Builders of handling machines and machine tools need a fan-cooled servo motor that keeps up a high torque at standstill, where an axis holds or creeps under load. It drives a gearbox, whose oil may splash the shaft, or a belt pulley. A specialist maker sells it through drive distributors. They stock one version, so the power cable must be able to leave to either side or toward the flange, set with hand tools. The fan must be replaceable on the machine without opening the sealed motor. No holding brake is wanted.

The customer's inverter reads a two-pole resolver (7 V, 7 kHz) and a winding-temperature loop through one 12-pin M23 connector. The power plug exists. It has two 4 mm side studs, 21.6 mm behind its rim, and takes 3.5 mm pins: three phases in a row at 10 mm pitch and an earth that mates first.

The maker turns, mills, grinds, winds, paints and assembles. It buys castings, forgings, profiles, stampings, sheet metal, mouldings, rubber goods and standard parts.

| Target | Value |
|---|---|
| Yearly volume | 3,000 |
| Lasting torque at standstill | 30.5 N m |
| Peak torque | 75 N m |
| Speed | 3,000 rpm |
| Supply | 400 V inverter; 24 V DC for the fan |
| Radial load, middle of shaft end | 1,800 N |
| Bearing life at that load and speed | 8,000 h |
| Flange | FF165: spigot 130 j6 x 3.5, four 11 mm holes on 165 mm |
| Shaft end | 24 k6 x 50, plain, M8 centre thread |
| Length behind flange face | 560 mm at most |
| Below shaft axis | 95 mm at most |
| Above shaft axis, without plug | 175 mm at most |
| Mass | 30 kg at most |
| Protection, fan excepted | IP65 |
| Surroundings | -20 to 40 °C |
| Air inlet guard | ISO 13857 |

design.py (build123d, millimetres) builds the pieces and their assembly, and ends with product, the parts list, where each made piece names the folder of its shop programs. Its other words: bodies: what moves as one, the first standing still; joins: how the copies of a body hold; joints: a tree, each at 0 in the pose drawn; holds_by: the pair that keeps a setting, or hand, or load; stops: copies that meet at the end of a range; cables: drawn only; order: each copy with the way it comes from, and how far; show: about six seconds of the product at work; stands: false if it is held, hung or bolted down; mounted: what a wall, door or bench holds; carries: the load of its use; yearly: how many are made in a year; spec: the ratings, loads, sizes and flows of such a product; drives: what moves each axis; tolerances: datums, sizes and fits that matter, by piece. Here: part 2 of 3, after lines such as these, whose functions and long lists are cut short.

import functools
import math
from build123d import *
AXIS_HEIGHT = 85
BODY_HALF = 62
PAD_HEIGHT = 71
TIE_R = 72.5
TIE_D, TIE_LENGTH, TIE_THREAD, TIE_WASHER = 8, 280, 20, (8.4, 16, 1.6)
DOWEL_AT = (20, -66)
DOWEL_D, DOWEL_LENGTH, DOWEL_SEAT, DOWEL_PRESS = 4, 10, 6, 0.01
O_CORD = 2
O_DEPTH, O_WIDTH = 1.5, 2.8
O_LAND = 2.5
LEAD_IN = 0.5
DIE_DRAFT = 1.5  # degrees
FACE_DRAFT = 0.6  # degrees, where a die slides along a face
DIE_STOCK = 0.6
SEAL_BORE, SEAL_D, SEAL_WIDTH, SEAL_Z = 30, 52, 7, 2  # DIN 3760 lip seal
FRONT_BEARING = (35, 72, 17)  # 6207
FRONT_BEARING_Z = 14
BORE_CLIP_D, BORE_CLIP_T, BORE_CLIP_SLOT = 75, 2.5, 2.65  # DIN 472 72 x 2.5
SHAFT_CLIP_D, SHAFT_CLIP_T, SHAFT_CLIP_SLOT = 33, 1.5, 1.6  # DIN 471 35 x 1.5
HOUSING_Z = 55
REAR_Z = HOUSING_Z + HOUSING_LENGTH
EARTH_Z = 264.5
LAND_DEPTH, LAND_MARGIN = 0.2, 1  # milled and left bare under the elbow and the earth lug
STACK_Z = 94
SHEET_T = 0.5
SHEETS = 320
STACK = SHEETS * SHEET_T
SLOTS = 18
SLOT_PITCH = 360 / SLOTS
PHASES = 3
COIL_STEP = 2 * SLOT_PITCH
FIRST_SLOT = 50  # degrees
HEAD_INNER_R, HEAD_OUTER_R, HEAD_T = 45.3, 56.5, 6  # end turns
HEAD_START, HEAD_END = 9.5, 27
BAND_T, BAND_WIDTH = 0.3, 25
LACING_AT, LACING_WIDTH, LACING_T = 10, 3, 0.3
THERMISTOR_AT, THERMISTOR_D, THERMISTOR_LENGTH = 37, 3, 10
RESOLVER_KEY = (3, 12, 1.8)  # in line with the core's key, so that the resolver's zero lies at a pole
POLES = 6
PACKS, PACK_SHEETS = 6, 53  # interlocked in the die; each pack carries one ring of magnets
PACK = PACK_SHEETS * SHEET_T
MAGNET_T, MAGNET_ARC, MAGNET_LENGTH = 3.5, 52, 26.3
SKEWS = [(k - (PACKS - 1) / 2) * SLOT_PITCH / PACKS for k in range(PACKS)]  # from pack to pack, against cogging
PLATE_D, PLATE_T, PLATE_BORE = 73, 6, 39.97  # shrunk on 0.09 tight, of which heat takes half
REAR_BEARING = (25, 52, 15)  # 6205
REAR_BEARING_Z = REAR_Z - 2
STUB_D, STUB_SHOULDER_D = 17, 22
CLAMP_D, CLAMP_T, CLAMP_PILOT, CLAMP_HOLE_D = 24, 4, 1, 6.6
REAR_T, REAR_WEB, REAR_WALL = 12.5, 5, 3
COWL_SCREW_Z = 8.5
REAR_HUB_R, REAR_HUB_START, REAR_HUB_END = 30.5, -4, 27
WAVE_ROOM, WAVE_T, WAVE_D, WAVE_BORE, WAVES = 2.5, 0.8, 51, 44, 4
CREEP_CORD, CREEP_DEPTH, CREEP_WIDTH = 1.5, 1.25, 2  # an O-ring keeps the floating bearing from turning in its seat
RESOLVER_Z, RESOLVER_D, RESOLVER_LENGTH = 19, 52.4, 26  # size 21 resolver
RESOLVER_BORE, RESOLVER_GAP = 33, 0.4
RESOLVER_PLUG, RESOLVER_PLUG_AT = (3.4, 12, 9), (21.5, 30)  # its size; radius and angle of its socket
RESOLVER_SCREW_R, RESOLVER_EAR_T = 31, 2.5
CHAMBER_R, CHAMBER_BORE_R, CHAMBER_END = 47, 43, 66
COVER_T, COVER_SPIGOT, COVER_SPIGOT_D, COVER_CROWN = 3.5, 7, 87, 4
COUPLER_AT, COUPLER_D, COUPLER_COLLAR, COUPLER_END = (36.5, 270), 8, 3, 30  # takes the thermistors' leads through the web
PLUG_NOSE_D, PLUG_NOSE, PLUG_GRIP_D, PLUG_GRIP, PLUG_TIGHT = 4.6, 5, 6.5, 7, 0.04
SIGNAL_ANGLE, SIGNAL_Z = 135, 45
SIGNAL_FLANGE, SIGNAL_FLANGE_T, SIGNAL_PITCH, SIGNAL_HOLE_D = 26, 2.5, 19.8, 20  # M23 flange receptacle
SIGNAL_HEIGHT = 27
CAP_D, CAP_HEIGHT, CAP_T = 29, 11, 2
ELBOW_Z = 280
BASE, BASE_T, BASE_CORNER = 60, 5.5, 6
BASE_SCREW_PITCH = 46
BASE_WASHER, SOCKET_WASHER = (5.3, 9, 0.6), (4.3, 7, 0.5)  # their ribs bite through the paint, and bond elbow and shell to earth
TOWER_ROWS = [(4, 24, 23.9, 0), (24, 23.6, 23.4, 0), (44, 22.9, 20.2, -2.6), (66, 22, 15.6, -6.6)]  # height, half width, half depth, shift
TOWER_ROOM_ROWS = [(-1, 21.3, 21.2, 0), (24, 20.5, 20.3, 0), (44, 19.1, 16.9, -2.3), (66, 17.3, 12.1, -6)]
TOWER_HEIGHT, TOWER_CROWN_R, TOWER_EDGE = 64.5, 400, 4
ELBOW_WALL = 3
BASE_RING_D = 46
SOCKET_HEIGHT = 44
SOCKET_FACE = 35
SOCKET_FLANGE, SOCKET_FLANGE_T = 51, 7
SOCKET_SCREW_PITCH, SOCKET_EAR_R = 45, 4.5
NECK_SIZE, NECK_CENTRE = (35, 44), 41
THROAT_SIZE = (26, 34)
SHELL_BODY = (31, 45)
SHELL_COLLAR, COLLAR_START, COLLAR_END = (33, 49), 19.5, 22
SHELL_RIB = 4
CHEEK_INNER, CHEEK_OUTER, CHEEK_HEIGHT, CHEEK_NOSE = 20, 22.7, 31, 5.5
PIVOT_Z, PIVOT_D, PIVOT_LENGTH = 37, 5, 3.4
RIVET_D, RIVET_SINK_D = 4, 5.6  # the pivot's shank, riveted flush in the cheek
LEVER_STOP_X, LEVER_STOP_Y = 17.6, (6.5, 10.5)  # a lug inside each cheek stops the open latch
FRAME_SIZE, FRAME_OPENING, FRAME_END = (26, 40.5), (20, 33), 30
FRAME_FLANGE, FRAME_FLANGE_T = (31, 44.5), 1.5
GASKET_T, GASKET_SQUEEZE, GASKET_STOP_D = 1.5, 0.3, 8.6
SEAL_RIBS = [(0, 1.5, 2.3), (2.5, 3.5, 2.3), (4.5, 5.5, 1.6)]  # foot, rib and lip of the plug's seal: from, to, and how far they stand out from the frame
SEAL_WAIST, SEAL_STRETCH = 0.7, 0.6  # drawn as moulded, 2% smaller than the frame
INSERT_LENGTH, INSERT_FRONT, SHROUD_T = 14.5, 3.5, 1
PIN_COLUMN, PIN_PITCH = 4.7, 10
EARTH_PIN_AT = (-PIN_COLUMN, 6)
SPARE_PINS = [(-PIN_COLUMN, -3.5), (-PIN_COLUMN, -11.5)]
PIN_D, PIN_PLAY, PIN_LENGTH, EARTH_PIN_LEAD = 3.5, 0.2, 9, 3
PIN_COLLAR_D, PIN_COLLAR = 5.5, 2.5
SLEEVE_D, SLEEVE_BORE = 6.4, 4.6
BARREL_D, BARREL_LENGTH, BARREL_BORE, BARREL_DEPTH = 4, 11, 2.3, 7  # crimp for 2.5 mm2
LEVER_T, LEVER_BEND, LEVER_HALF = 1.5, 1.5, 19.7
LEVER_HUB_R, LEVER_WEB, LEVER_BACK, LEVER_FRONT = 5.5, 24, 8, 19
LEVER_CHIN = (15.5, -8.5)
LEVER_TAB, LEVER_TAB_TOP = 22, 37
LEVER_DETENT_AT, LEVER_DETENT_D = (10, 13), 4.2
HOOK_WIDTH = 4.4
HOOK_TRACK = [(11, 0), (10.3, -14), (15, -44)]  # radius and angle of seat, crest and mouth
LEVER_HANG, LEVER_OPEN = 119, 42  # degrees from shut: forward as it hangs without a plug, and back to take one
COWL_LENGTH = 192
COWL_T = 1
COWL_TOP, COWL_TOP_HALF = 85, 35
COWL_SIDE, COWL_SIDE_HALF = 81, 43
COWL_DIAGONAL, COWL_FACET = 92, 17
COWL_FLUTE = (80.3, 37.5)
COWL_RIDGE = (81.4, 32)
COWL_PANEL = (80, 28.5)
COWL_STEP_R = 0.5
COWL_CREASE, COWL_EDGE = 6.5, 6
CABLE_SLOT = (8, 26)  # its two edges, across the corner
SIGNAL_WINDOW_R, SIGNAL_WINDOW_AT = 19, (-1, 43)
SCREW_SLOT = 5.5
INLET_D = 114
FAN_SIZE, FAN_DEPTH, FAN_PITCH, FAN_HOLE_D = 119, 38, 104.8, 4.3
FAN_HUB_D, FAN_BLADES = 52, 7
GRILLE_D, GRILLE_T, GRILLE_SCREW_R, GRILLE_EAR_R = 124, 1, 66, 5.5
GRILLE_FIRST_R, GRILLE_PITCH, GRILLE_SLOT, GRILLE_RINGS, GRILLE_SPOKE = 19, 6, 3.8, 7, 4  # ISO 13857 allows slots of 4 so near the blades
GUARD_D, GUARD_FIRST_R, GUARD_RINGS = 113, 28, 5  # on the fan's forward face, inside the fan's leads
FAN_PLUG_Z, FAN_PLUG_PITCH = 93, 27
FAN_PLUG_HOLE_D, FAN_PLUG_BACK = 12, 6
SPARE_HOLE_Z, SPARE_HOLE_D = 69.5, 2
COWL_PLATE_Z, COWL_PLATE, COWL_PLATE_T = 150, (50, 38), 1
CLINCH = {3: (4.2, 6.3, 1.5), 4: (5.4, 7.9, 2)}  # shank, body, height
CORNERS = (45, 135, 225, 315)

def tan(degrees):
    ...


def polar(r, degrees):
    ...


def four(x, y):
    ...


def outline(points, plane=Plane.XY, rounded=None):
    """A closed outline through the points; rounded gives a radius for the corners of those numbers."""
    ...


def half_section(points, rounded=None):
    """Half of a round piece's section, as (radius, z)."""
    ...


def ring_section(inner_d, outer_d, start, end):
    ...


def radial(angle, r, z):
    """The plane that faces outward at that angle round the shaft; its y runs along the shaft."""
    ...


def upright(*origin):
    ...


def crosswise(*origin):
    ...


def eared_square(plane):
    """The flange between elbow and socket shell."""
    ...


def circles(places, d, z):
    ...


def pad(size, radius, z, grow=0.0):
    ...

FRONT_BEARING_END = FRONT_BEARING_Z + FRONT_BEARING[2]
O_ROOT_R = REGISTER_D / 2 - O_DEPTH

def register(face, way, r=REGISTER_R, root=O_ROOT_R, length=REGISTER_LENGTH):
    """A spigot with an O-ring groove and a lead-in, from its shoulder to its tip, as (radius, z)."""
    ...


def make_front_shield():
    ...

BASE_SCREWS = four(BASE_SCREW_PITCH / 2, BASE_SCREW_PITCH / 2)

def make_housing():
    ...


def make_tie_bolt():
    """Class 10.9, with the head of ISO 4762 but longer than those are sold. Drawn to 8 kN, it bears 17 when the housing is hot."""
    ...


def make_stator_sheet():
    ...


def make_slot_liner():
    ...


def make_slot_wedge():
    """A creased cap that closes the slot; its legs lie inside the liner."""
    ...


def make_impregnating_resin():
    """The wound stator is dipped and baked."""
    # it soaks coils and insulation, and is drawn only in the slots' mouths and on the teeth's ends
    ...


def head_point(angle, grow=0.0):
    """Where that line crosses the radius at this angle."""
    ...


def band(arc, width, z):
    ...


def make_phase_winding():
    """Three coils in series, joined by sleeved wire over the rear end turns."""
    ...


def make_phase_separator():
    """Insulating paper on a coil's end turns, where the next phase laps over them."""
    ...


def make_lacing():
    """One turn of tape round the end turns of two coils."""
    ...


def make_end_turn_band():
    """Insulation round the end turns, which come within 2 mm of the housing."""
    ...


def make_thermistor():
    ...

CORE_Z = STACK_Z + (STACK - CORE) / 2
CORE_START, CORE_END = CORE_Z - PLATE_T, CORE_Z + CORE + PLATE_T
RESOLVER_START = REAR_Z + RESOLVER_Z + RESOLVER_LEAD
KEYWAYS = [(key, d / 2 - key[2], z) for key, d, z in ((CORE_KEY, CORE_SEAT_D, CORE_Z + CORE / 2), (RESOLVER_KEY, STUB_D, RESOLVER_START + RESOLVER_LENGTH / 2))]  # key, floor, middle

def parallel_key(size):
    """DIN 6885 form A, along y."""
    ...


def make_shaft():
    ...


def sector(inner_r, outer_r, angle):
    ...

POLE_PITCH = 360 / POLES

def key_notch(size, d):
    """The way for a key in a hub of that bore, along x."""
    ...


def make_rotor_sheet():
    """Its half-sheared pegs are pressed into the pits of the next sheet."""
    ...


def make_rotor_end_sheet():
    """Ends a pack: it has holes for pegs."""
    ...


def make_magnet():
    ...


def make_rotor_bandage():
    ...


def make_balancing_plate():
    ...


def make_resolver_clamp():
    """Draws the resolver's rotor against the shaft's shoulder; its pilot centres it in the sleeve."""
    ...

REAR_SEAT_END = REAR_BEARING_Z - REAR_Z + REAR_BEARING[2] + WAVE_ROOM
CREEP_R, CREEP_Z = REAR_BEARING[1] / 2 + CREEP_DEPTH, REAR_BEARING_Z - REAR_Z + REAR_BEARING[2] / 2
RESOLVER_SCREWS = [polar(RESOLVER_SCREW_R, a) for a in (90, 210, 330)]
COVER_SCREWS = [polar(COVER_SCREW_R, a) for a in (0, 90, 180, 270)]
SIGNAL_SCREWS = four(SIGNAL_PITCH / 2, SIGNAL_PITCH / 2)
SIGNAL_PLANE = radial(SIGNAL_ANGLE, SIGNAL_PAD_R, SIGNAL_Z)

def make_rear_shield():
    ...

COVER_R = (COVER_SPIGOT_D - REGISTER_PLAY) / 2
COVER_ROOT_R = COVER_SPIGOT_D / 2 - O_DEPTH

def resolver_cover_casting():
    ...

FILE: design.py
def make_resolver_cover():
    with BuildPart() as part:
        add(resolver_cover_casting())
        beyond = -COVER_SPIGOT - 1
        revolve(half_section([(BODY_HALF, beyond), (BODY_HALF, 0), *register(0, -1, COVER_R, COVER_ROOT_R, COVER_SPIGOT), (0, -COVER_SPIGOT), (0, beyond)]), Axis.Z, mode=Mode.SUBTRACT)
    return part.part


# ================================================================ power connector
def tower(wall=0.0):
    """The elbow's round body with its sloping back; with a wall, the room inside it."""
    with BuildPart() as part:
        for z, half_width, half_depth, shift in TOWER_ROOM_ROWS if wall else TOWER_ROWS:
            with BuildSketch(Plane.XY.offset(z)):
                with Locations((0, shift)):
                    Ellipse(half_width, half_depth)
        loft(ruled=bool(wall))
        with Locations(Pos(0, 0, TOWER_HEIGHT - TOWER_CROWN_R) * Rot(90, 0, 0)):
            Cylinder(TOWER_CROWN_R - wall, 2 * BASE, mode=Mode.INTERSECT)
        fillet(part.faces().sort_by(Axis.Z)[-1].edges(), TOWER_EDGE - wall / 2)
    return part.part


def base_block(half=BASE):
    """All that lies under the top of the elbow's base, which falls a little to both sides for draft."""
    top = lambda x: BASE_T + (BASE_SCREW_PITCH / 2 - x) * tan(FACE_DRAFT)
    with BuildPart() as part:
        extrude(outline([(-half, -half), (half, -half), (half, top(half)), (0, top(0)), (-half, top(half))], Plane.XZ), half, both=True)
    return part.part


def flange_block(half=BASE):
    """All that lies in front of the back of the elbow's flange, which leans in the same way."""
    back = lambda x: SOCKET_FLANGE_T - SOCKET_FACE + (SOCKET_SCREW_PITCH / 2 - x) * tan(FACE_DRAFT)
    with BuildPart() as part:
        extrude(outline([(-half, -half), (half, -half), (half, back(half)), (0, back(0)), (-half, back(half))]), 2 * half)
    return part.part


SOCKET_PLANE = upright(0, -SOCKET_FACE, SOCKET_HEIGHT)
SOCKET_SCREWS = four(SOCKET_SCREW_PITCH / 2, SOCKET_SCREW_PITCH / 2)


def throat():
    """The way from the socket into the tower."""
    with BuildPart() as part:
        with BuildSketch(SOCKET_PLANE.offset(1)):
            with Locations((0, -1)):
                RectangleRounded(*THROAT_SIZE, 5)
        extrude(amount=8 - SOCKET_FACE, taper=2)
    return part.part


@functools.cache
def power_elbow_casting():
    with BuildPart() as base:
        extrude(pad((BASE, BASE), BASE_CORNER, BASE_T + 1), -BASE_T - 1, taper=DIE_DRAFT)
        add(base_block(), mode=Mode.INTERSECT)
    with BuildPart() as flange:
        extrude(eared_square(SOCKET_PLANE.offset(-SOCKET_FLANGE_T - 0.5)), SOCKET_FLANGE_T + 0.5, taper=DIE_DRAFT)
        add(flange_block(), mode=Mode.INTERSECT)
    w, h, fall = NECK_SIZE[0] / 2, NECK_SIZE[1] / 2, NECK_SIZE[0] / 2 * tan(DIE_DRAFT)
    with BuildPart() as part:
        add([base.part, tower(), flange.part])
        neck = [(w, h - fall), (0, h), (-w, h - fall), (-w, fall - h), (0, -h), (w, fall - h)]
        extrude(outline(neck, upright(0, -10, NECK_CENTRE), {0: 4, 2: 4, 3: 4, 5: 4}), SOCKET_FACE - 14)
        add([tower(ELBOW_WALL), throat()], mode=Mode.SUBTRACT)
        r = BASE_RING_D / 2
        revolve(half_section([(r - 0.1, 0), (r, O_DEPTH), (r + O_WIDTH - 0.2, O_DEPTH), (r + O_WIDTH - 0.1, 0)]), Axis.Z, mode=Mode.SUBTRACT)
        extrude(circles(BASE_SCREWS, 5.9, 0), BASE_T + 1, taper=2, mode=Mode.SUBTRACT)
    return part.part


def make_power_elbow():
    with BuildPart() as part:
        add(power_elbow_casting())
        with Locations(SOCKET_PLANE), Locations(SOCKET_SCREWS):
            Hole(4 / 2, SOCKET_FLANGE_T + 0.3)  # M4
    return part.part


GASKET_ROOM = GASKET_T - GASKET_SQUEEZE
INSERT_Z = GASKET_ROOM + FRAME_FLANGE_T
FRAME_Z = INSERT_Z + FRAME_FLANGE_T
SHELL_RECESS = FRAME_Z + FRAME_FLANGE_T
CHEEK_AT_PIVOT = [x + side * (PIVOT_Z - COLLAR_END) * tan(FACE_DRAFT) for x, side in ((CHEEK_INNER, 1), (CHEEK_OUTER, -1))]
RIVET_GRIP = CHEEK_AT_PIVOT[1] - CHEEK_AT_PIVOT[0]


def shell_waist(side, half=BASE):
    """The room between the shell's flange and collar that a slide forms, above or below the middle rib."""
    lean = tan(FACE_DRAFT)
    back = lambda y: SOCKET_FLANGE_T + (SOCKET_SCREW_PITCH / 2 - y) * lean
    with BuildPart() as part:
        extrude(outline([(0, back(0)), (side * half, back(half)), (side * half, COLLAR_START + half * lean), (0, COLLAR_START)], Plane.YZ), half, both=True)
    return part.part


def lever_stop():
    """The open latch lies on its sloping top with the back edge of a side plate."""
    corner = Vector(LEVER_BACK, LEVER_WEB - LEVER_BEND)
    slope = math.degrees(math.atan2(corner.Y, corner.X) + math.acos(LEVER_HUB_R / corner.length)) + LEVER_OPEN - 180
    top = lambda y: (y, PIVOT_Z - LEVER_HUB_R / math.cos(math.radians(slope)) - y * tan(slope))
    with BuildPart() as part:
        with BuildSketch(Plane.XY.offset(COLLAR_END)):
            with Locations((LEVER_STOP_X, LEVER_STOP_Y[0])):
                Rectangle(CHEEK_INNER + 1 - LEVER_STOP_X, LEVER_STOP_Y[1] - LEVER_STOP_Y[0], align=Align.MIN)
        extrude(amount=PIVOT_Z - COLLAR_END, taper=DIE_DRAFT)
        extrude(outline([(0, 0), (CHEEK_HEIGHT, 0), top(CHEEK_HEIGHT), top(0)], Plane.YZ), CHEEK_OUTER, mode=Mode.INTERSECT)
    return part.part


@functools.cache
def socket_shell_casting():
    w, h = SHELL_BODY[0] / 2, SHELL_BODY[1] / 2
    with BuildPart() as cheek:
        with BuildSketch(Plane.YZ):
            with BuildLine():
                Line((-CHEEK_HEIGHT / 2, COLLAR_END), (CHEEK_HEIGHT / 2, COLLAR_END))
                CenterArc((0, PIVOT_Z), CHEEK_NOSE, 0, 180)
            make_hull()
        extrude(amount=CHEEK_OUTER + 1)
        thin = (PIVOT_Z + CHEEK_NOSE - COLLAR_END) * tan(FACE_DRAFT)
        blade = [(CHEEK_INNER, COLLAR_END), (CHEEK_OUTER, COLLAR_END), (CHEEK_OUTER - thin, PIVOT_Z + CHEEK_NOSE), (CHEEK_INNER + thin, PIVOT_Z + CHEEK_NOSE)]
        extrude(outline(blade, Plane.XZ), CHEEK_HEIGHT, both=True, mode=Mode.INTERSECT)
        add(lever_stop())
    with BuildPart() as part:
        extrude(eared_square(Plane.XY.offset(GASKET_ROOM)), SOCKET_FLANGE_T + 0.5 - GASKET_ROOM, taper=DIE_DRAFT)
        extrude(circles(SOCKET_SCREWS, GASKET_STOP_D, 0), GASKET_ROOM)  # the screws draw these bare feet onto the elbow
        with BuildSketch(Plane.XY.offset(COLLAR_START - 1)):
            RectangleRounded(*SHELL_COLLAR, 1.5)
            Rectangle(2 * CHEEK_OUTER, CHEEK_HEIGHT)
        extrude(amount=COLLAR_END - COLLAR_START + 1)
        add([shell_waist(1), shell_waist(-1)], mode=Mode.SUBTRACT)
        belly = w + h * tan(DIE_DRAFT)
        extrude(outline([(belly, 0), (w, h), (-w, h), (-belly, 0), (-w, -h), (w, -h)], Plane.XY.offset(SHELL_RECESS), {1: 5, 2: 5, 4: 5, 5: 5}), COLLAR_END - SHELL_RECESS)
        with Locations((0, 0, SHELL_RECESS)):
            Box(2 * CHEEK_OUTER, SHELL_RIB - 1, COLLAR_END - SHELL_RECESS, align=(Align.CENTER, Align.CENTER, Align.MIN))
        add([cheek.part, cheek.part.mirror(Plane.YZ)])
        extrude(pad(FRAME_SIZE, 4, FRAME_Z, 0.35), COLLAR_END, taper=FACE_DRAFT + 0.3, mode=Mode.SUBTRACT)
        extrude(pad(FRAME_FLANGE, 5, 0, 0.7), SHELL_RECESS, taper=2.5, mode=Mode.SUBTRACT)
        extrude(circles(SOCKET_SCREWS, 5, 0), SOCKET_FLANGE_T + 0.5, taper=2, mode=Mode.SUBTRACT)
    return part.part


def make_socket_shell():
    with BuildPart() as part:
        add(socket_shell_casting())
        with Locations([Plane((side * CHEEK_AT_PIVOT[1], 0, PIVOT_Z), z_dir=(side, 0, 0)) for side in (1, -1)]):
            CounterSinkHole(RIVET_D / 2, RIVET_SINK_D / 2, 2 * RIVET_GRIP, 90)
    return part.part


PIVOT_STUD = [(PIVOT_D / 2 - 0.4, -PIVOT_LENGTH), (PIVOT_D / 2, 0.4 - PIVOT_LENGTH), (PIVOT_D / 2, 0)]


def make_latch_pin():
    """The latch turns on its stud; its shoulder and its riveted head clamp the cheek."""
    head = [(RIVET_D / 2, RIVET_GRIP - (RIVET_SINK_D - RIVET_D) / 2), (RIVET_SINK_D / 2, RIVET_GRIP)]
    with BuildPart() as part:
        revolve(half_section([(0, -PIVOT_LENGTH), *PIVOT_STUD, (RIVET_D / 2, 0), *head, (0, RIVET_GRIP)]), Axis.Z)
    return part.part


def make_contact_frame():
    """The pale mouth that guides the plug; a step in one side keys it."""
    length = FRAME_END - FRAME_Z
    with BuildPart() as part:
        extrude(pad(FRAME_SIZE, 4, 0), length, taper=FACE_DRAFT)
        chamfer(part.faces().sort_by(Axis.Z)[-1].edges(), 0.8)
        extrude(pad(FRAME_FLANGE, 5, 0), FRAME_FLANGE_T)
        extrude(pad(FRAME_OPENING, 1.5, 0, 0.25), length, taper=FACE_DRAFT, mode=Mode.SUBTRACT)
        with BuildSketch():
            with Locations((-FRAME_OPENING[0] / 2, FRAME_OPENING[1] / 5)):
                RectangleRounded(2.2, FRAME_OPENING[1] / 2.5, 0.6)
        extrude(amount=length, taper=FACE_DRAFT, mode=Mode.SUBTRACT)
    return part.part


POWER_PINS = [(PIN_COLUMN, k * PIN_PITCH) for k in (-1, 0, 1)]


def make_contact_insert():
    """Six chambers: three phases, earth, and two that stay empty without a brake."""
    depth, length = INSERT_LENGTH - INSERT_FRONT, FRAME_END - INSERT_Z - 0.5
    with BuildPart() as part:
        extrude(pad(FRAME_OPENING, 1.5, 0, 0.1), length, taper=FACE_DRAFT)
        extrude(pad(FRAME_OPENING, 2, length, -0.2 - SHROUD_T), INSERT_LENGTH - length, taper=FACE_DRAFT, mode=Mode.SUBTRACT)
        with BuildSketch():
            with Locations((-FRAME_OPENING[0] / 2, FRAME_OPENING[1] / 5)):
                RectangleRounded(1.8, FRAME_OPENING[1] / 2.5 - 0.6, 0.6)
        extrude(amount=length, taper=FACE_DRAFT)
        extrude(pad(FRAME_FLANGE, 5, 0), FRAME_FLANGE_T)
        with BuildSketch():
            with Locations([*POWER_PINS, EARTH_PIN_AT]):
                RectangleRounded(7.2, 8, 1)
            with Locations(SPARE_PINS):
                RectangleRounded(7.2, 6, 1)
            with Locations((-PIN_COLUMN, FRAME_OPENING[1] / 2 - 3.2)):
                RectangleRounded(7.2, 2.8, 1)
        extrude(amount=depth, taper=1, mode=Mode.SUBTRACT)
        extrude(circles([*POWER_PINS, EARTH_PIN_AT], PIN_D + PIN_PLAY, depth), INSERT_FRONT, mode=Mode.SUBTRACT)
        extrude(circles(SPARE_PINS, 2, depth), INSERT_FRONT, mode=Mode.SUBTRACT)
    return part.part


def make_contact_retainer():
    """Closes the insert from behind; its sleeves stand behind the contacts' collars and take the plug's push."""
    places, reach = [*POWER_PINS, EARTH_PIN_AT], INSERT_LENGTH - INSERT_FRONT - PIN_COLLAR - PIN_PLAY
    with BuildPart() as part:
        extrude(pad(FRAME_FLANGE, 5, 0), FRAME_FLANGE_T)
        extrude(circles(places, SLEEVE_D, FRAME_FLANGE_T), reach, taper=FACE_DRAFT)
        extrude(circles(places, SLEEVE_BORE, 0), FRAME_FLANGE_T + reach, taper=FACE_DRAFT, mode=Mode.SUBTRACT)
    return part.part


def contact_profile(length):
    """From the tip of the pin to the mouth of the crimp barrel, as (radius, z)."""
    tip = INSERT_FRONT + length
    return [(PIN_D / 2 - 0.8, tip), (PIN_D / 2, tip - 1), (PIN_D / 2, 0), (PIN_COLLAR_D / 2, 0), (PIN_COLLAR_D / 2, -PIN_COLLAR), (BARREL_D / 2, -PIN_COLLAR), (BARREL_D / 2, -BARREL_LENGTH)]


def contact(length):
    with BuildPart() as part:
        revolve(half_section([(0, INSERT_FRONT + length), *contact_profile(length), (0, -BARREL_LENGTH)]), Axis.Z)
        with Locations((0, 0, -BARREL_LENGTH)):
            Hole(BARREL_BORE / 2, BARREL_DEPTH)
    return part.part


def make_power_contact():
    return contact(PIN_LENGTH)


def make_earth_contact():
    return contact(PIN_LENGTH + EARTH_PIN_LEAD)


def make_plug_seal():
    """Soft and ribbed, it is stretched over the frame; it seals the plug's rim and is the latch's spring, about 70 N/mm."""
    length = SEAL_RIBS[-1][1]
    with BuildPart() as part:
        for start, end, proud in SEAL_RIBS:
            rib = extrude(pad(FRAME_SIZE, 4, start, proud), end - start, mode=Mode.PRIVATE)
            add(rib.fillet(0.4, rib.edges().filter_by(Plane.XY)))
        extrude(pad(FRAME_SIZE, 4, 0, SEAL_WAIST), length)
        extrude(pad(FRAME_SIZE, 4, 0, -SEAL_STRETCH), length, mode=Mode.SUBTRACT)
    return part.part


def make_insert_gasket():
    """Seals the shell to the elbow, and presses retainer, insert and frame into the shell."""
    with BuildPart() as part:
        with BuildSketch():
            Rectangle(SOCKET_FLANGE, SOCKET_FLANGE)
            with Locations(SOCKET_SCREWS):
                Circle(GASKET_STOP_D / 2 + 0.3, mode=Mode.SUBTRACT)
        extrude(amount=GASKET_T)
        extrude(pad(THROAT_SIZE, 3, 0, -1), GASKET_T, mode=Mode.SUBTRACT)
    return part.part


def lever_side():
    """A side plate of the shut latch, with the pivot at the origin, x toward the plug and y toward the web.

    Swung back, it lets the plug's stud in at the mouth; pushed shut, the hook draws the stud in and over its crest.
    """
    top = LEVER_WEB - LEVER_BEND
    with BuildSketch() as sketch:
        with BuildLine():
            CenterArc((0, 0), LEVER_HUB_R, 90, 200)
            Polyline((LEVER_BACK, top), (LEVER_FRONT, top), (LEVER_FRONT, LEVER_CHIN[1] / 2), LEVER_CHIN)
        make_hull()
        add(band(Edge.make_three_point_arc(*(polar(*at) for at in HOOK_TRACK)), HOOK_WIDTH, 0), mode=Mode.SUBTRACT)
        fillet(sketch.vertices().filter_by(lambda v: v.X > 0 and v.Y < LEVER_CHIN[1] / 2 + 0.01), 0.8)
        Circle((PIVOT_D + 0.2) / 2, mode=Mode.SUBTRACT)
        with Locations(LEVER_DETENT_AT):
            Circle(LEVER_DETENT_D / 2, mode=Mode.SUBTRACT)
    return sketch.sketch


def make_latch_lever():
    """A stirrup with a thumb tab; z runs along its pivot."""
    t, bend, top = LEVER_T, LEVER_BEND, LEVER_WEB - LEVER_BEND
    with BuildPart() as part:
        for z in (-LEVER_HALF, LEVER_HALF - t):
            extrude(Pos(0, 0, z) * lever_side(), t, dir=(0, 0, 1))
        back = Plane.YZ.offset(LEVER_BACK)
        for inset, mode in ((0, Mode.ADD), (t, Mode.SUBTRACT)):
            half, high, r = LEVER_HALF - inset, LEVER_WEB + t - inset, bend + t - inset - 1e-4
            extrude(outline([(top, -half), (high, -half), (high, half), (top, half)], back, {1: r, 2: r}), LEVER_FRONT - LEVER_BACK, mode=mode)
        root = LEVER_FRONT + 1
        tab = [(LEVER_FRONT, LEVER_WEB), (root + bend + t, LEVER_WEB), (root + bend + t, LEVER_TAB_TOP), (root + bend, LEVER_TAB_TOP), (root + bend, LEVER_WEB + t), (LEVER_FRONT, LEVER_WEB + t)]
        extrude(outline(tab, rounded={1: bend + t, 4: bend}), LEVER_TAB / 2, both=True)
        fillet(part.edges().filter_by(Axis.X).group_by(Axis.Y)[-1], 3)
    return part.part


def make_earth_lug():
    """Ring lug M4 for 2.5 mm2, with its barrel bent upright."""
    with BuildPart() as part:
        with BuildSketch():
            Circle(4)
            Rectangle(3.5, 7, align=(Align.CENTER, Align.MIN))
            Circle(4.3 / 2, mode=Mode.SUBTRACT)
        extrude(amount=0.8)
        with Locations((0, 7, 0)):
            Cylinder(BARREL_D / 2, 8, align=(Align.CENTER, Align.CENTER, Align.MIN))
        with Locations((0, 7, 8)):
            Hole(BARREL_BORE / 2, 6)
    return part.part


# ================================================================ cowl
def cowl_outline(inset):
    """Sixteen facets; a flute runs along each edge of the two sides."""
    a, b = ((COWL_DIAGONAL + k * COWL_FACET / 2) / math.sqrt(2) for k in (1, -1))
    quarter = [COWL_RIDGE, COWL_FLUTE, (COWL_SIDE, COWL_SIDE_HALF), (a, b), (b, a), (COWL_TOP_HALF, COWL_TOP)]
    upper = quarter + [(-x, y) for x, y in quarter[::-1]]
    with BuildSketch() as sketch:
        Polygon(*upper, *((x, -y) for x, y in upper[::-1]), align=None)
        fillet(sketch.vertices(), COWL_CREASE)
        if inset:
            offset(amount=-inset)
    return sketch.sketch


def cowl_panel(inset):
    """The section of the panel that is sunk into each side, with a 45 degree step at its edges."""
    floor, ridge, half = COWL_PANEL[0] - inset, COWL_RIDGE[0] - inset, COWL_PANEL[1] + inset * tan(22.5)
    edge = [(floor, half), (ridge, half + ridge - floor), (ridge, COWL_RIDGE[1] - 0.8), (ridge + 2, COWL_RIDGE[1] - 0.8)]
    hollow, crest = COWL_STEP_R + inset, COWL_STEP_R + COWL_T - inset
    return outline(edge + [(x, -y) for x, y in edge[::-1]], rounded={0: hollow, 1: crest, 6: crest, 7: hollow})


@functools.cache
def cowl_cup(inset=0.0):
    with BuildPart() as part:
        extrude(cowl_outline(inset), COWL_LENGTH - inset)
        fillet(part.faces().sort_by(Axis.Z)[-1].edges(), COWL_EDGE - inset)
        for side in (0, 180):
            extrude(Rot(0, 0, side) * cowl_panel(inset), COWL_LENGTH, mode=Mode.SUBTRACT)
    return part.part


def signal_window():
    """The window round the signal connector and the slot that lets its cable pass: x across the corner, y along the shaft."""
    (x, y), r, (near, far) = SIGNAL_WINDOW_AT, SIGNAL_WINDOW_R, CABLE_SLOT
    points = [(near, -1), (far, -1), (far, y + 1), (x + r * tan(22.5), y + r), (x - r, y + r), (x - r, y - r), (near, y - r)]
    return [(-across, along) for across, along in points], {2: 6, 3: r - 4, 4: r - 0.1, 5: r - 0.1, 6: 8}


def screw_slot():
    with BuildSketch() as sketch:
        with Locations((0, COWL_SCREW_Z / 2)):
            SlotCenterToCenter(COWL_SCREW_Z, SCREW_SLOT, rotation=90)
    return sketch.sketch


FAN_SCREWS = four(FAN_PITCH / 2, FAN_PITCH / 2)
GRILLE_SCREWS = [polar(GRILLE_SCREW_R, a) for a in (0, 90, 180, 270)]
FAN_PLUG_PLANE = Plane((-COWL_PANEL[0], 0, FAN_PLUG_Z), x_dir=(0, 0, 1), z_dir=(-1, 0, 0))
FAN_PLUG_SCREWS = [(0, k * FAN_PLUG_PITCH / 2) for k in (1, -1)]
COWL_SIDE_HOLES = [((0, 0), FAN_PLUG_HOLE_D), *((at, CLINCH[3][0]) for at in FAN_PLUG_SCREWS), *(((SPARE_HOLE_Z - FAN_PLUG_Z, y), SPARE_HOLE_D) for _, y in FAN_PLUG_SCREWS)]

COWL_END_HOLES = [((0, 0), INLET_D), *((at, 4.5) for at in FAN_SCREWS), *((at, CLINCH[4][0]) for at in GRILLE_SCREWS)]


def make_cowl():
    with BuildPart() as part:
        add(cowl_cup())
        add(cowl_cup(COWL_T), mode=Mode.SUBTRACT)
        points, radii = signal_window()
        extrude(outline(points, radial(SIGNAL_ANGLE, COWL_SIDE - 10, 0), radii), 30, dir=(*polar(1, SIGNAL_ANGLE), 0), mode=Mode.SUBTRACT)
        for angle in CORNERS:
            extrude(radial(angle, COWL_DIAGONAL, 0) * screw_slot(), 2 * COWL_T, both=True, mode=Mode.SUBTRACT)
        for plane, holes in ((FAN_PLUG_PLANE, COWL_SIDE_HOLES), (Plane.XY.offset(COWL_LENGTH), COWL_END_HOLES)):
            for at, d in holes:
                with Locations(plane), Locations(at):
                    Hole(d / 2, 2 * COWL_T)
    return part.part


def grille_slot(r):
    """One of the four slots of a ring, between two spokes."""
    clear = math.degrees(math.asin((GRILLE_SPOKE + GRILLE_SLOT) / 2 / r))
    return band(Edge.make_three_point_arc(*(polar(r, a) for a in (clear, 45, 90 - clear))), GRILLE_SLOT, 0)


def slotted_disc(d, first_r, rings, screw_r):
    """A stamped disc with rings of slots, held by four ears."""
    with BuildPart() as part:
        with BuildSketch() as sketch:
            Circle(d / 2)
            for angle in (0, 90):
                SlotCenterToCenter(2 * screw_r, 2 * GRILLE_EAR_R, rotation=angle)
            fillet(sketch.vertices().filter_by(lambda v: abs(math.hypot(v.X, v.Y) - d / 2) < 0.01), 2)
            for k in range(rings):
                with PolarLocations(0, 4):
                    add(grille_slot(first_r + k * GRILLE_PITCH), mode=Mode.SUBTRACT)
            with Locations([polar(screw_r, a) for a in (0, 90, 180, 270)]):
                Circle(4.5 / 2, mode=Mode.SUBTRACT)
        extrude(amount=GRILLE_T)
    return part.part


def make_grille():
    return slotted_disc(GRILLE_D, GRILLE_FIRST_R, GRILLE_RINGS, GRILLE_SCREW_R)


def make_fan_guard():
    """Keeps fingers that come through the cowl's window off the blades."""
    return slotted_disc(GUARD_D, GUARD_FIRST_R, GUARD_RINGS, math.hypot(*FAN_SCREWS[0]))


def make_cowl_plate():
    with BuildPart() as part:
        extrude(pad(COWL_PLATE, 1, 0), COWL_PLATE_T)
    return part.part


# ================================================================ bought units
FAN_FLANGE_T, FAN_FLOOR, FAN_TUBE_D, FAN_AXLE_D = 5, 4, 14, 4


def make_fan_frame():
    """Struts and motor carrier at z = 0, where the air leaves."""
    with BuildPart() as part:
        revolve(ring_section(INLET_D, FAN_SIZE - 1, 0, FAN_DEPTH), Axis.Z)
        for z in (0, FAN_DEPTH - FAN_FLANGE_T):
            with BuildSketch(Plane.XY.offset(z)):
                RectangleRounded(FAN_SIZE, FAN_SIZE, 7)
                Circle(INLET_D / 2, mode=Mode.SUBTRACT)
            extrude(amount=FAN_FLANGE_T)
        with BuildSketch():
            with PolarLocations((math.hypot(*FAN_SCREWS[0]) + INLET_D / 2 + 5) / 2, 4, 45):
                SlotOverall(math.hypot(*FAN_SCREWS[0]) + 3 - INLET_D / 2, 8)
        extrude(amount=FAN_DEPTH)
        extrude(circles(FAN_SCREWS, FAN_HOLE_D, 0), FAN_DEPTH, mode=Mode.SUBTRACT)
        with BuildSketch():
            Circle(FAN_HUB_D / 2)
            for angle in (45, 135):
                Rectangle(INLET_D + 1, 5, rotation=angle)
        extrude(amount=FAN_FLOOR)
        revolve(half_section([(FAN_AXLE_D / 2 + 0.03, FAN_FLOOR), (FAN_HUB_D / 2 - 5, FAN_FLOOR), (FAN_HUB_D / 2 - 5, FAN_DEPTH - 14), (FAN_TUBE_D / 2, FAN_DEPTH - 14),
                              (FAN_TUBE_D / 2, FAN_DEPTH - 8), (FAN_AXLE_D / 2 + 0.03, FAN_DEPTH - 8)]), Axis.Z)
    return part.part


def make_fan_impeller():
    r, low, high = FAN_HUB_D / 2, FAN_FLOOR + 1.5, FAN_DEPTH - 2.5
    with BuildPart() as blade:
        for radius, chord, pitch in ((r - 1, 30, 58), (40, 39, 41), (INLET_D / 2 + 1, 47, 31)):
            with BuildSketch(crosswise(radius, 0, (low + high) / 2)):
                SlotOverall(chord, 1.6, rotation=pitch)
        loft()
        revolve(ring_section(FAN_HUB_D - 2, INLET_D - 2, low, high), Axis.Z, mode=Mode.INTERSECT)
    with BuildPart() as part:
        revolve(half_section([(0, FAN_FLOOR + 0.1), (FAN_AXLE_D / 2, FAN_FLOOR + 0.1), (FAN_AXLE_D / 2, FAN_DEPTH - 7.9), (FAN_TUBE_D / 2, FAN_DEPTH - 7.9), (FAN_TUBE_D / 2, high - 2.5),
                              (r - 4.5, high - 2.5), (r - 4.5, low), (r, low), (r, high), (0, high)], {8: 2.5}), Axis.Z)
        with PolarLocations(0, FAN_BLADES):
            add(blade.part)
    return part.part


def plug_nose(z, tight=0.0):
    """The section of a two-pole plug; a flat keys it."""
    with BuildSketch(Plane.XY.offset(z)) as sketch:
        Circle((PLUG_NOSE_D - tight) / 2)
        with Locations((0, PLUG_NOSE_D / 3)):
            Rectangle(PLUG_NOSE_D, PLUG_NOSE_D, align=(Align.CENTER, Align.MIN), mode=Mode.SUBTRACT)
    return sketch.sketch


def make_lead_plug():
    with BuildPart() as part:
        extrude(plug_nose(0), -PLUG_NOSE)
        chamfer(part.faces().sort_by(Axis.Z)[0].edges(), 0.4)
        revolve(half_section([(0, 0), (PLUG_GRIP_D / 2, 0), (PLUG_GRIP_D / 2, PLUG_GRIP), (0, PLUG_GRIP)], {2: 1}), Axis.Z)
    return part.part


def make_lead_coupler():
    """A socket at each end; the rear one stands out over the hub, where a finger reaches it."""
    r, front = COUPLER_D / 2, -DIE_STOCK - COUPLER_COLLAR
    with BuildPart() as part:
        revolve(half_section([(0, front), (r + 1, front), (r + 1, -DIE_STOCK), (r, -DIE_STOCK), (r, REAR_WEB + 1),
                              (PLUG_GRIP_D / 2, REAR_WEB + 2), (PLUG_GRIP_D / 2, COUPLER_END), (0, COUPLER_END)]), Axis.Z)
        for z in (front, COUPLER_END - PLUG_NOSE):
            extrude(plug_nose(z, PLUG_TIGHT), PLUG_NOSE, mode=Mode.SUBTRACT)
    return part.part


def make_fan_connector():
    """Angled two-pole socket: x along the motor, z away from the cowl."""
    half = [(20, 9), (11, 18), (-6, 18), (-18, 8)]
    with BuildPart() as part:
        extrude(outline(half + [(x, -y) for x, y in half[::-1]], rounded={1: 3, 2: 3, 3: 6, 4: 6, 5: 3, 6: 3}), 3)
        extrude(outline([(-18, -9), (20, -9), (20, 9), (-18, 9)], rounded={0: 6, 3: 6}), 19)
        fillet(part.faces().sort_by(Axis.Z)[-1].edges(), 1.5)
        with Locations((3, 0, 19)):
            Cylinder(1.2, 10, rotation=(90, 0, 0))
        with Locations((-11, 0, 19)):
            Hole(2, 0.3)
        with Locations((20, 0, 10)):
            Box(26, 13, 13)
        with Locations((9, 0, 10)):
            Cylinder(2, 22, rotation=(90, 0, 0))
        extrude(circles([(8, y) for _, y in FAN_PLUG_SCREWS], 4.5, 3), 2)
        revolve(ring_section(0, FAN_PLUG_HOLE_D - 0.4, -FAN_PLUG_BACK, 0), Axis.Z)
        extrude(plug_nose(-FAN_PLUG_BACK, PLUG_TIGHT), PLUG_NOSE, mode=Mode.SUBTRACT)
        with Locations(FAN_PLUG_SCREWS):
            Hole(3.4 / 2, 4)
    return part.part


def make_fan_connector_clip():
    """The strap that locks the plug, swung over the socket's mouth, with a tab for the thumb."""
    with BuildPart() as part:
        extrude(outline([(5, -10), (36, -10), (36, 10), (5, 10), (5, 9.2), (35.2, 9.2), (35.2, -9.2), (5, -9.2)], Plane.XY.offset(6), {1: 2.3, 2: 2.3, 5: 1.5, 6: 1.5}), 8)
        extrude(outline([(35.5, -5), (39.5, -5), (39.5, 5), (35.5, 5)], Plane.XY.offset(13.2), {1: 1.5, 2: 1.5}), 0.8)
        with Locations(upright(9, 0, 10)):
            Hole(2, 12)
    return part.part


def make_signal_connector():
    with BuildPart() as part:
        extrude(pad((SIGNAL_FLANGE, SIGNAL_FLANGE), 3, 0), SIGNAL_FLANGE_T)
        thread = SIGNAL_HEIGHT - CAP_HEIGHT + 1
        revolve(half_section([(0, -7), (SIGNAL_HOLE_D / 2 - 0.1, -7), (SIGNAL_HOLE_D / 2 - 0.1, 0), (10.5, 0), (10.5, thread), (11.5, thread), (11.5, SIGNAL_HEIGHT), (9.5, SIGNAL_HEIGHT),
                              (9.5, SIGNAL_HEIGHT - 12), (0, SIGNAL_HEIGHT - 12)]), Axis.Z)
        extrude(circles([polar(6.5, 40 * k) for k in range(9)] + [polar(2.5, 120 * k) for k in range(3)], 1, SIGNAL_HEIGHT - 12), 7)
        with Locations(SIGNAL_SCREWS):
            Hole(2.7 / 2, SIGNAL_FLANGE_T + 1)
    return part.part


def make_signal_cap():
    with BuildPart() as part:
        with BuildSketch(Plane.XY.offset(CAP_T - CAP_HEIGHT)):
            Circle(CAP_D / 2)
            with PolarLocations(CAP_D / 2 + 0.4, 30):
                Circle(0.9, mode=Mode.SUBTRACT)
        extrude(amount=CAP_HEIGHT)
        revolve(ring_section(0, 23, CAP_T - CAP_HEIGHT, 0), Axis.Z, mode=Mode.SUBTRACT)
        revolve(ring_section(11.5, 12.5, CAP_T - 0.4, CAP_T), Axis.Z, mode=Mode.SUBTRACT)
        with Locations((0, 1.9 - CAP_D / 2, CAP_T)):
            Hole(0.8, 1.5)
    return part.part


def resolver_plug_section(tight=0.0):
    """Six poles in a row; a bevelled corner keys it."""
    depth, width, _ = RESOLVER_PLUG
    with BuildSketch() as sketch:
        Rectangle(depth - tight, width - tight)
        chamfer(sketch.vertices().sort_by_distance((depth, width, 0))[0], 1.2)
    return sketch.sketch


def make_resolver_plug():
    with BuildPart() as part:
        extrude(resolver_plug_section(), RESOLVER_PLUG[2])
        chamfer(part.faces().sort_by(Axis.Z)[0].edges(), 0.4)
    return part.part


RESOLVER_SOCKET = Rot(0, 0, RESOLVER_PLUG_AT[1]) * Pos(RESOLVER_PLUG_AT[0], 0, RESOLVER_LENGTH)


def make_resolver_stator():
    ear = REAR_HUB_END - RESOLVER_Z
    with BuildPart() as part:
        revolve(ring_section(RESOLVER_BORE, RESOLVER_D, 0, RESOLVER_LENGTH), Axis.Z)
        chamfer(part.edges().filter_by(GeomType.CIRCLE), LEAD_IN)
        with BuildSketch(Plane.XY.offset(ear)):
            with PolarLocations(0, 3, 90):
                add(sector(RESOLVER_D / 2 - 1, RESOLVER_SCREW_R + 4.5, 34))
                SlotArc(Edge.make_three_point_arc(*(polar(RESOLVER_SCREW_R, a) for a in (-9, 0, 9))), 3.3, mode=Mode.SUBTRACT)
        extrude(amount=RESOLVER_EAR_T)
        extrude(RESOLVER_SOCKET * pad(RESOLVER_PLUG, 0.2, 0, 0.8), RESOLVER_PLUG[2] / 2)
        extrude(RESOLVER_SOCKET * resolver_plug_section(PLUG_TIGHT), RESOLVER_PLUG[2], mode=Mode.SUBTRACT)
    return part.part


def make_resolver_rotor():
    r, sleeve = RESOLVER_BORE / 2 - RESOLVER_GAP, CLAMP_D / 2
    with BuildPart() as part:
        revolve(half_section([(STUB_D / 2, 0), (sleeve, 0), (sleeve, 2), (r, 2), (r, RESOLVER_LENGTH - 2), (sleeve, RESOLVER_LENGTH - 2), (sleeve, RESOLVER_LENGTH), (STUB_D / 2, RESOLVER_LENGTH)]), Axis.Z)
        extrude(Rot(0, 0, 90) * key_notch(RESOLVER_KEY, STUB_D), RESOLVER_LENGTH, mode=Mode.SUBTRACT)
    return part.part


def bearing_ring(size, outer):
    """The inner ring, or the outer one with balls and shields."""
    # the row of balls is one torus
    bore, outside, width = size
    parting, shield = bore + 0.32 * (outside - bore), outside - 0.28 * (outside - bore)
    pitch_r, ball_r = (bore + outside) / 4, 0.15 * (outside - bore)
    with BuildPart() as part:
        if outer:
            revolve(half_section([(parting / 2 + 0.05, 0.5), (shield / 2, 0.5), (shield / 2, 0), (outside / 2, 0), (outside / 2, width), (shield / 2, width), (shield / 2, width - 0.5),
                                  (parting / 2 + 0.05, width - 0.5)], {3: 1, 4: 1}), Axis.Z)
        else:
            revolve(half_section([(bore / 2, 0), (parting / 2, 0), (parting / 2, width), (bore / 2, width)], {0: 1, 3: 1}), Axis.Z)
        with Locations((0, 0, width / 2)):
            Torus(pitch_r, ball_r if outer else ball_r + 0.03, mode=Mode.ADD if outer else Mode.SUBTRACT)
    return part.part


def circlip(groove_d, thickness, width, lug, gap, way):
    """DIN 471 on a shaft (way 1) or DIN 472 in a bore (way -1): a tapering open ring with two eyes."""
    r = groove_d / 2
    with BuildPart() as part:
        with BuildSketch():
            if way > 0:
                with Locations((0, -width / 5)):
                    Circle(r + 0.8 * width)
            else:
                Circle(r)
                with Locations((0, width / 5)):
                    Circle(r - 0.8 * width, mode=Mode.SUBTRACT)
            eyes = [polar(r + way * lug * 0.55, 90 + k * gap) for k in (1, -1)]
            with Locations(eyes):
                Circle(lug * 0.45)
                Circle(1.25, mode=Mode.SUBTRACT)
            if way > 0:
                Circle(r, mode=Mode.SUBTRACT)
            Rectangle(2 * eyes[1][0] - 0.8 * lug, groove_d, align=(Align.CENTER, Align.MIN), mode=Mode.SUBTRACT)
        extrude(amount=thickness)
    return part.part


def make_shaft_seal():
    """Its open side faces the gearbox; grease lies between the sealing lip and the second lip behind it."""
    r, lip, w = SEAL_D / 2, SEAL_BORE / 2, SEAL_WIDTH
    case = [(r - 2, w - 2), (r - 2, 0), (r + 0.1, 0), (r + 0.1, w - 0.7), (r - 0.4, w)]
    lips = [(lip + 1.2, w), (lip, w - 1.5), (lip, w - 1.8), (lip + 1.2, w - 2.6), (lip, 2.8), (lip, 2.4), (lip + 1, 1), (lip + 3, 1), (lip + 3, w - 2)]
    with BuildPart() as part:
        revolve(half_section(case + lips), Axis.Z)
    return part.part


def make_wave_spring():
    """As fitted; it is 4.8 high when free."""
    # two nested turns, as one
    rise = WAVE_ROOM + 0.2 - WAVE_T
    rims = [Edge.make_spline([(*polar(d / 2, a), rise * (1 + math.cos(math.radians(WAVES * a))) / 2 - 0.1) for a in range(0, 360, 10)], periodic=True, parameters=list(range(37))) for d in (WAVE_BORE, WAVE_D)]
    with BuildPart() as part:
        add(Solid.extrude(Face.make_surface_from_curves(*rims), (0, 0, WAVE_T)))
    return part.part


def o_ring(bore, cord=O_CORD):
    with BuildPart() as part:
        Torus((bore + cord) / 2, cord / 2)
    return part.part


def dowel(d, length):
    with BuildPart() as part:
        revolve(ring_section(0, d, 0, length), Axis.Z)
        chamfer(part.edges().filter_by(GeomType.CIRCLE), d / 10)
    return part.part


def shank(d, length):
    tip = min(0.12 * d, 0.6)
    return [(0, -length), (d / 2 - tip, -length), (d / 2, tip - length), (d / 2, 0)]


CAP_HEADS = {2.5: (4.5, 2), 4: (7, 3), 5: (8.5, 4), 6: (10, 5), 8: (13, 6)}  # head, key
CAP_SOCKET = 0.55  # its depth, in diameters


def cap_screw(d, length):
    """ISO 4762"""
    head, key = CAP_HEADS[d]
    with BuildPart() as part:
        revolve(half_section([*shank(d, length), (head / 2, 0), (head / 2, 0.9 * d), (head / 2 - 0.1 * d, d), (0, d)]), Axis.Z)
        with BuildSketch(Plane.XY.offset(d)):
            RegularPolygon(key / 2, 6, major_radius=False)
        extrude(amount=-CAP_SOCKET * d, mode=Mode.SUBTRACT)
    return part.part


def pan_screw(d, length):
    """ISO 7045"""
    head, high = {3: (5.6, 2.4), 4: (8, 3.1)}[d]
    with BuildPart() as part:
        revolve(half_section([*shank(d, length), (head / 2, 0), (head / 2, high), (0, high)], {5: 0.55 * high}), Axis.Z)
        with BuildSketch(Plane.XY.offset(high)):
            for angle in (0, 90):
                Rectangle(d, d / 5, rotation=angle)
        extrude(amount=-0.55 * high, mode=Mode.SUBTRACT)
    return part.part


def lock_nut():
    """ISO 10511 M4"""
    with BuildPart() as part:
        with BuildSketch():
            RegularPolygon(7 / 2, 6, major_radius=False)
            Circle(2, mode=Mode.SUBTRACT)
        extrude(amount=3.2)
        revolve(half_section([(2, 3.2), (3.3, 3.2), (3.3, 4.5), (2.8, 5), (2, 5)]), Axis.Z)
    return part.part


def washer(bore, outside, thickness):
    with BuildPart() as part:
        revolve(ring_section(bore, outside, 0, thickness), Axis.Z)
    return part.part


def flange_bolt(length):
    """DIN 6921 M5"""
    with BuildPart() as part:
        with BuildSketch():
            RegularPolygon(8 / 2, 6, major_radius=False)
        extrude(amount=5.4)
        revolve(half_section([(0, 0), (6, 0), (6, 4), (3.8, 5.4), (0, 5.4)]), Axis.Z, mode=Mode.INTERSECT)
        revolve(half_section([*shank(5, length), (5.9, 0), (5.9, 1), (3.9, 1.9), (0, 1.9)]), Axis.Z)
    return part.part


def clinch_nut(d):
    neck, body, high = CLINCH[d]
    with BuildPart() as part:
        revolve(half_section([(d / 2, -0.9), (neck / 2, -0.9), (neck / 2, 0), (body / 2, 0), (body / 2, high), (d / 2, high)]), Axis.Z)
    return part.part


# ================================================================ where the groups stand
MOTOR = Pos(0, 0, AXIS_HEIGHT) * Plane.YZ.location
REAR = MOTOR * Pos(0, 0, REAR_Z)
STATOR = MOTOR * Pos(0, 0, STACK_Z)
PAD_TOP = AXIS_HEIGHT + PAD_HEIGHT
ELBOW = Pos(ELBOW_Z, 0, PAD_TOP - LAND_DEPTH)
SOCKET = ELBOW * SOCKET_PLANE.location
PIVOT = SOCKET * Plane((0, 0, PIVOT_Z), x_dir=(0, 0, 1), z_dir=(-1, 0, 0)).location
SIGNAL = REAR * SIGNAL_PLANE.location
FAN_PLUG = REAR * FAN_PLUG_PLANE.location
FAN = REAR * Pos(0, 0, COWL_LENGTH - COWL_T - FAN_DEPTH)
EARTH = Pos(EARTH_Z, 0, PAD_TOP - LAND_DEPTH) * Rot(0, 0, -15)
FLIP = Rot(180, 0, 0)
COUPLER = REAR * Pos(*polar(*COUPLER_AT))
LEAD_PLUGS = [place * Rot(0, turn, 0) for place, turn in (  # on the thermistors' leads, on the signal connector's, and on the fan's
    (COUPLER * Pos(0, 0, -DIE_STOCK - COUPLER_COLLAR), 180), (COUPLER * Pos(0, 0, COUPLER_END), 0), (FAN_PLUG * Pos(0, 0, -FAN_PLUG_BACK), 180))]
RESOLVER_PLUG_PLACE = REAR * Pos(0, 0, RESOLVER_Z) * RESOLVER_SOCKET
CONTACT_Z = INSERT_Z + INSERT_LENGTH - INSERT_FRONT
COIL_ANGLES = [FIRST_SLOT + k * COIL_STEP for k in range(SLOTS // 2)]
SLOT_ANGLES = [FIRST_SLOT + k * SLOT_PITCH for k in range(SLOTS)]
THERMISTOR_Z = STACK + HEAD_END - THERMISTOR_LENGTH - HEAD_T / 2
THERMISTOR_PLACES = [Rot(0, 0, a) * Pos(head_point(THERMISTOR_AT, (HEAD_T + THERMISTOR_D) / 2)) * Pos(0, 0, THERMISTOR_Z) for a in COIL_ANGLES[2:5]]
PACK_PLACES = [MOTOR * Rot(0, 0, skew - k * POLE_PITCH) * Pos(0, 0, CORE_Z + k * PACK) for k, skew in enumerate(SKEWS)]
MAGNET_PLACES = [place * Rot(0, 0, pole * POLE_PITCH) * Pos(0, 0, (PACK - MAGNET_LENGTH) / 2) for place in PACK_PLACES for pole in range(POLES)]
O_MIDDLE = O_LAND + O_WIDTH / 2

if __name__ == "__main__":
    stator_sheet, rotor_sheet, magnet, liner, wedge = make_stator_sheet(), make_rotor_sheet(), make_magnet(), make_slot_liner(), make_slot_wedge()
    winding, separator, lacing, thermistor = make_phase_winding(), make_phase_separator(), make_lacing(), make_thermistor()
    end_sheet, plate, power_contact, shield_ring = make_rotor_end_sheet(), make_balancing_plate(), make_power_contact(), o_ring(2 * O_ROOT_R)
    tie_bolt, elbow_screw, cowl_screw, signal_screw, fan_screw = make_tie_bolt(), cap_screw(5, 12), flange_bolt(10), cap_screw(2.5, 6), cap_screw(4, 50)
    m4x14, m4x12, m4x6, m3x8, m3x6, nut4, nut3 = pan_screw(4, 14), pan_screw(4, 12), pan_screw(4, 6), pan_screw(3, 8), pan_screw(3, 6), clinch_nut(4), clinch_nut(3)
    tie_washer, elbow_washer, socket_washer, fan_washer, fan_nut = washer(*TIE_WASHER), washer(*BASE_WASHER), washer(*SOCKET_WASHER), washer(4.3, 9, 0.8), lock_nut()
    end_turn_band, shield_dowel, latch_pin, lead_plug = make_end_turn_band(), dowel(DOWEL_D, DOWEL_LENGTH), make_latch_pin(), make_lead_plug()
    core_key, resolver_key = (MOTOR * radial(90, floor, z).location * parallel_key(size) for size, floor, z in KEYWAYS)
    head_middle = (HEAD_START + HEAD_END) / 2
    assembly = Compound(children=[
        MOTOR * make_front_shield(),  # Front shield-1
        MOTOR * Pos(0, 0, HOUSING_Z) * make_housing(),  # Housing-1
        REAR * make_rear_shield(),  # Rear shield-1
        *[MOTOR * Pos(0, 0, z) * shield_ring for z in (HOUSING_Z + O_MIDDLE, REAR_Z - O_MIDDLE)],  # Shield O-ring
        *[MOTOR * Pos(*DOWEL_AT, z) * shield_dowel for z in (HOUSING_Z - DOWEL_SEAT, REAR_Z + DOWEL_SEAT - DOWEL_LENGTH)],  # Shield dowel
        *[REAR * Pos(*polar(TIE_R, a), REAR_T) * tie_washer for a in CORNERS],  # Tie washer
        *[REAR * Pos(*polar(TIE_R, a), REAR_T + TIE_WASHER[2]) * tie_bolt for a in CORNERS],  # Tie bolt, thread lock
        *[STATOR * Pos(0, 0, k * SHEET_T) * stator_sheet for k in range(SHEETS)],  # Stator sheet
        *[STATOR * Rot(0, 0, a) * liner for a in SLOT_ANGLES],  # Slot liner
        *[STATOR * Rot(0, 0, a) * wedge for a in SLOT_ANGLES],  # Slot wedge
        *[STATOR * Rot(0, 0, a) * winding for a in COIL_ANGLES[:PHASES]],  # Phase winding
        *[STATOR * Rot(0, 0, a) * Pos(0, 0, z) * separator for z in (-HEAD_END, STACK + HEAD_START) for a in COIL_ANGLES],  # Phase separator
        *[STATOR * Rot(0, 0, a + LACING_AT) * Pos(0, 0, z) * lacing for z in (-head_middle, STACK + head_middle) for a in COIL_ANGLES],  # Lacing tape
        *[STATOR * Pos(0, 0, z) * end_turn_band for z in (-HEAD_END, STACK + HEAD_END - BAND_WIDTH)],  # End turn band
        *[STATOR * place * thermistor for place in THERMISTOR_PLACES],  # Thermistor
        STATOR * make_impregnating_resin(),  # Impregnating resin-1
        MOTOR * make_shaft(),  # Shaft-1
        core_key,  # Core key-1
        resolver_key,  # Resolver key-1
        *[place * Pos(0, 0, k * SHEET_T) * rotor_sheet for place in PACK_PLACES for k in range(PACK_SHEETS - 1)],  # Rotor sheet
        *[place * Pos(0, 0, PACK - SHEET_T) * end_sheet for place in PACK_PLACES],  # Rotor end sheet
        *[MOTOR * Pos(0, 0, z) * plate for z in (CORE_START, CORE_END - PLATE_T)],  # Balancing plate
        *[place * magnet for place in MAGNET_PLACES],  # Magnet
        MOTOR * Pos(0, 0, CORE_Z) * make_rotor_bandage(),  # Rotor bandage-1
        MOTOR * Pos(0, 0, FRONT_BEARING_Z) * bearing_ring(FRONT_BEARING, False),  # Front bearing inner ring-1
        MOTOR * Pos(0, 0, FRONT_BEARING_Z) * bearing_ring(FRONT_BEARING, True),  # Front bearing outer ring-1
        MOTOR * Pos(0, 0, FRONT_BEARING_END) * circlip(BORE_CLIP_D, BORE_CLIP_T, 6.4, 7.8, 12, -1),  # Bore circlip-1
        MOTOR * Pos(0, 0, FRONT_BEARING_Z - SHAFT_CLIP_T) * circlip(SHAFT_CLIP_D, SHAFT_CLIP_T, 3.9, 5.6, 11, 1),  # Shaft circlip-1
        MOTOR * Pos(0, 0, SEAL_Z) * make_shaft_seal(),  # Shaft seal-1
        MOTOR * Pos(0, 0, REAR_BEARING_Z) * bearing_ring(REAR_BEARING, False),  # Rear bearing inner ring-1
        MOTOR * Pos(0, 0, REAR_BEARING_Z) * bearing_ring(REAR_BEARING, True),  # Rear bearing outer ring-1
        REAR * Pos(0, 0, REAR_SEAT_END - WAVE_ROOM) * make_wave_spring(),  # Wave spring-1
        REAR * Pos(0, 0, CREEP_Z) * o_ring(REAR_BEARING[1], CREEP_CORD),  # Bearing O-ring-1
        COUPLER * make_lead_coupler(),  # Lead coupler-1
        *[place * lead_plug for place in LEAD_PLUGS],  # Lead plug
        REAR * Pos(0, 0, RESOLVER_Z) * make_resolver_stator(),  # Resolver stator-1
        RESOLVER_PLUG_PLACE * make_resolver_plug(),  # Resolver plug-1
        MOTOR * Pos(0, 0, RESOLVER_START) * make_resolver_rotor(),  # Resolver rotor-1
        MOTOR * Pos(0, 0, RESOLVER_START + RESOLVER_LENGTH) * make_resolver_clamp(),  # Resolver clamp-1
        MOTOR * Pos(0, 0, RESOLVER_START + RESOLVER_LENGTH + CLAMP_T) * cap_screw(6, 16),  # Clamp screw, thread lock-1
        *[REAR * Pos(*at, REAR_HUB_END + RESOLVER_EAR_T) * m3x8 for at in RESOLVER_SCREWS],  # Resolver screw, thread lock
        REAR * Pos(0, 0, CHAMBER_END) * make_resolver_cover(),  # Resolver cover-1
        REAR * Pos(0, 0, CHAMBER_END - O_MIDDLE) * o_ring(2 * COVER_ROOT_R),  # Cover O-ring-1
        *[REAR * Pos(*at, CHAMBER_END + COVER_T) * m4x12 for at in COVER_SCREWS],  # Cover screw, thread lock
        SIGNAL * make_signal_connector(),  # Signal connector-1
        SIGNAL * Pos(0, 0, SIGNAL_HEIGHT) * make_signal_cap(),  # Signal cap-1
        *[SIGNAL * Pos(*at, SIGNAL_FLANGE_T) * signal_screw for at in SIGNAL_SCREWS],  # Signal screw, thread lock
        EARTH * make_earth_lug(),  # Earth lug-1
        EARTH * Pos(0, 0, 0.8) * washer(4.3, 9, 0.5),  # Earth washer-1
        EARTH * Pos(0, 0, 0.8 + 0.5) * pan_screw(4, 8),  # Earth screw-1
        ELBOW * make_power_elbow(),  # Power elbow-1
        ELBOW * Pos(0, 0, O_DEPTH / 2) * o_ring(BASE_RING_D),  # Elbow O-ring-1
        *[ELBOW * Pos(*at, BASE_T) * elbow_washer for at in BASE_SCREWS],  # Elbow washer
        *[ELBOW * Pos(*at, BASE_T + BASE_WASHER[2]) * elbow_screw for at in BASE_SCREWS],  # Elbow screw, thread lock
        SOCKET * make_socket_shell(),  # Socket shell-1
        *[SOCKET * Pos(*at, SOCKET_FLANGE_T) * socket_washer for at in SOCKET_SCREWS],  # Socket washer
        *[SOCKET * Pos(*at, SOCKET_FLANGE_T + SOCKET_WASHER[2]) * m4x14 for at in SOCKET_SCREWS],  # Socket screw, thread lock
        SOCKET * Pos(0, 0, -GASKET_SQUEEZE / 2) * make_insert_gasket(),  # Insert gasket-1
        SOCKET * Pos(0, 0, GASKET_ROOM) * make_contact_retainer(),  # Contact retainer-1
        SOCKET * Pos(0, 0, INSERT_Z) * make_contact_insert(),  # Contact insert-1
        SOCKET * Pos(0, 0, FRAME_Z) * make_contact_frame(),  # Contact frame-1
        SOCKET * Pos(0, 0, COLLAR_END) * make_plug_seal(),  # Plug seal-1
        *[SOCKET * Pos(*at, CONTACT_Z) * power_contact for at in POWER_PINS],  # Power contact
        SOCKET * Pos(*EARTH_PIN_AT, CONTACT_Z) * make_earth_contact(),  # Earth contact-1
        PIVOT * Rot(0, 0, -LEVER_HANG) * make_latch_lever(),  # Latch lever-1
        *[PIVOT * Rot(turn, 0, 0) * Pos(0, 0, CHEEK_AT_PIVOT[0]) * latch_pin for turn in (180, 0)],  # Latch pin
        REAR * make_cowl(),  # Cowl-1
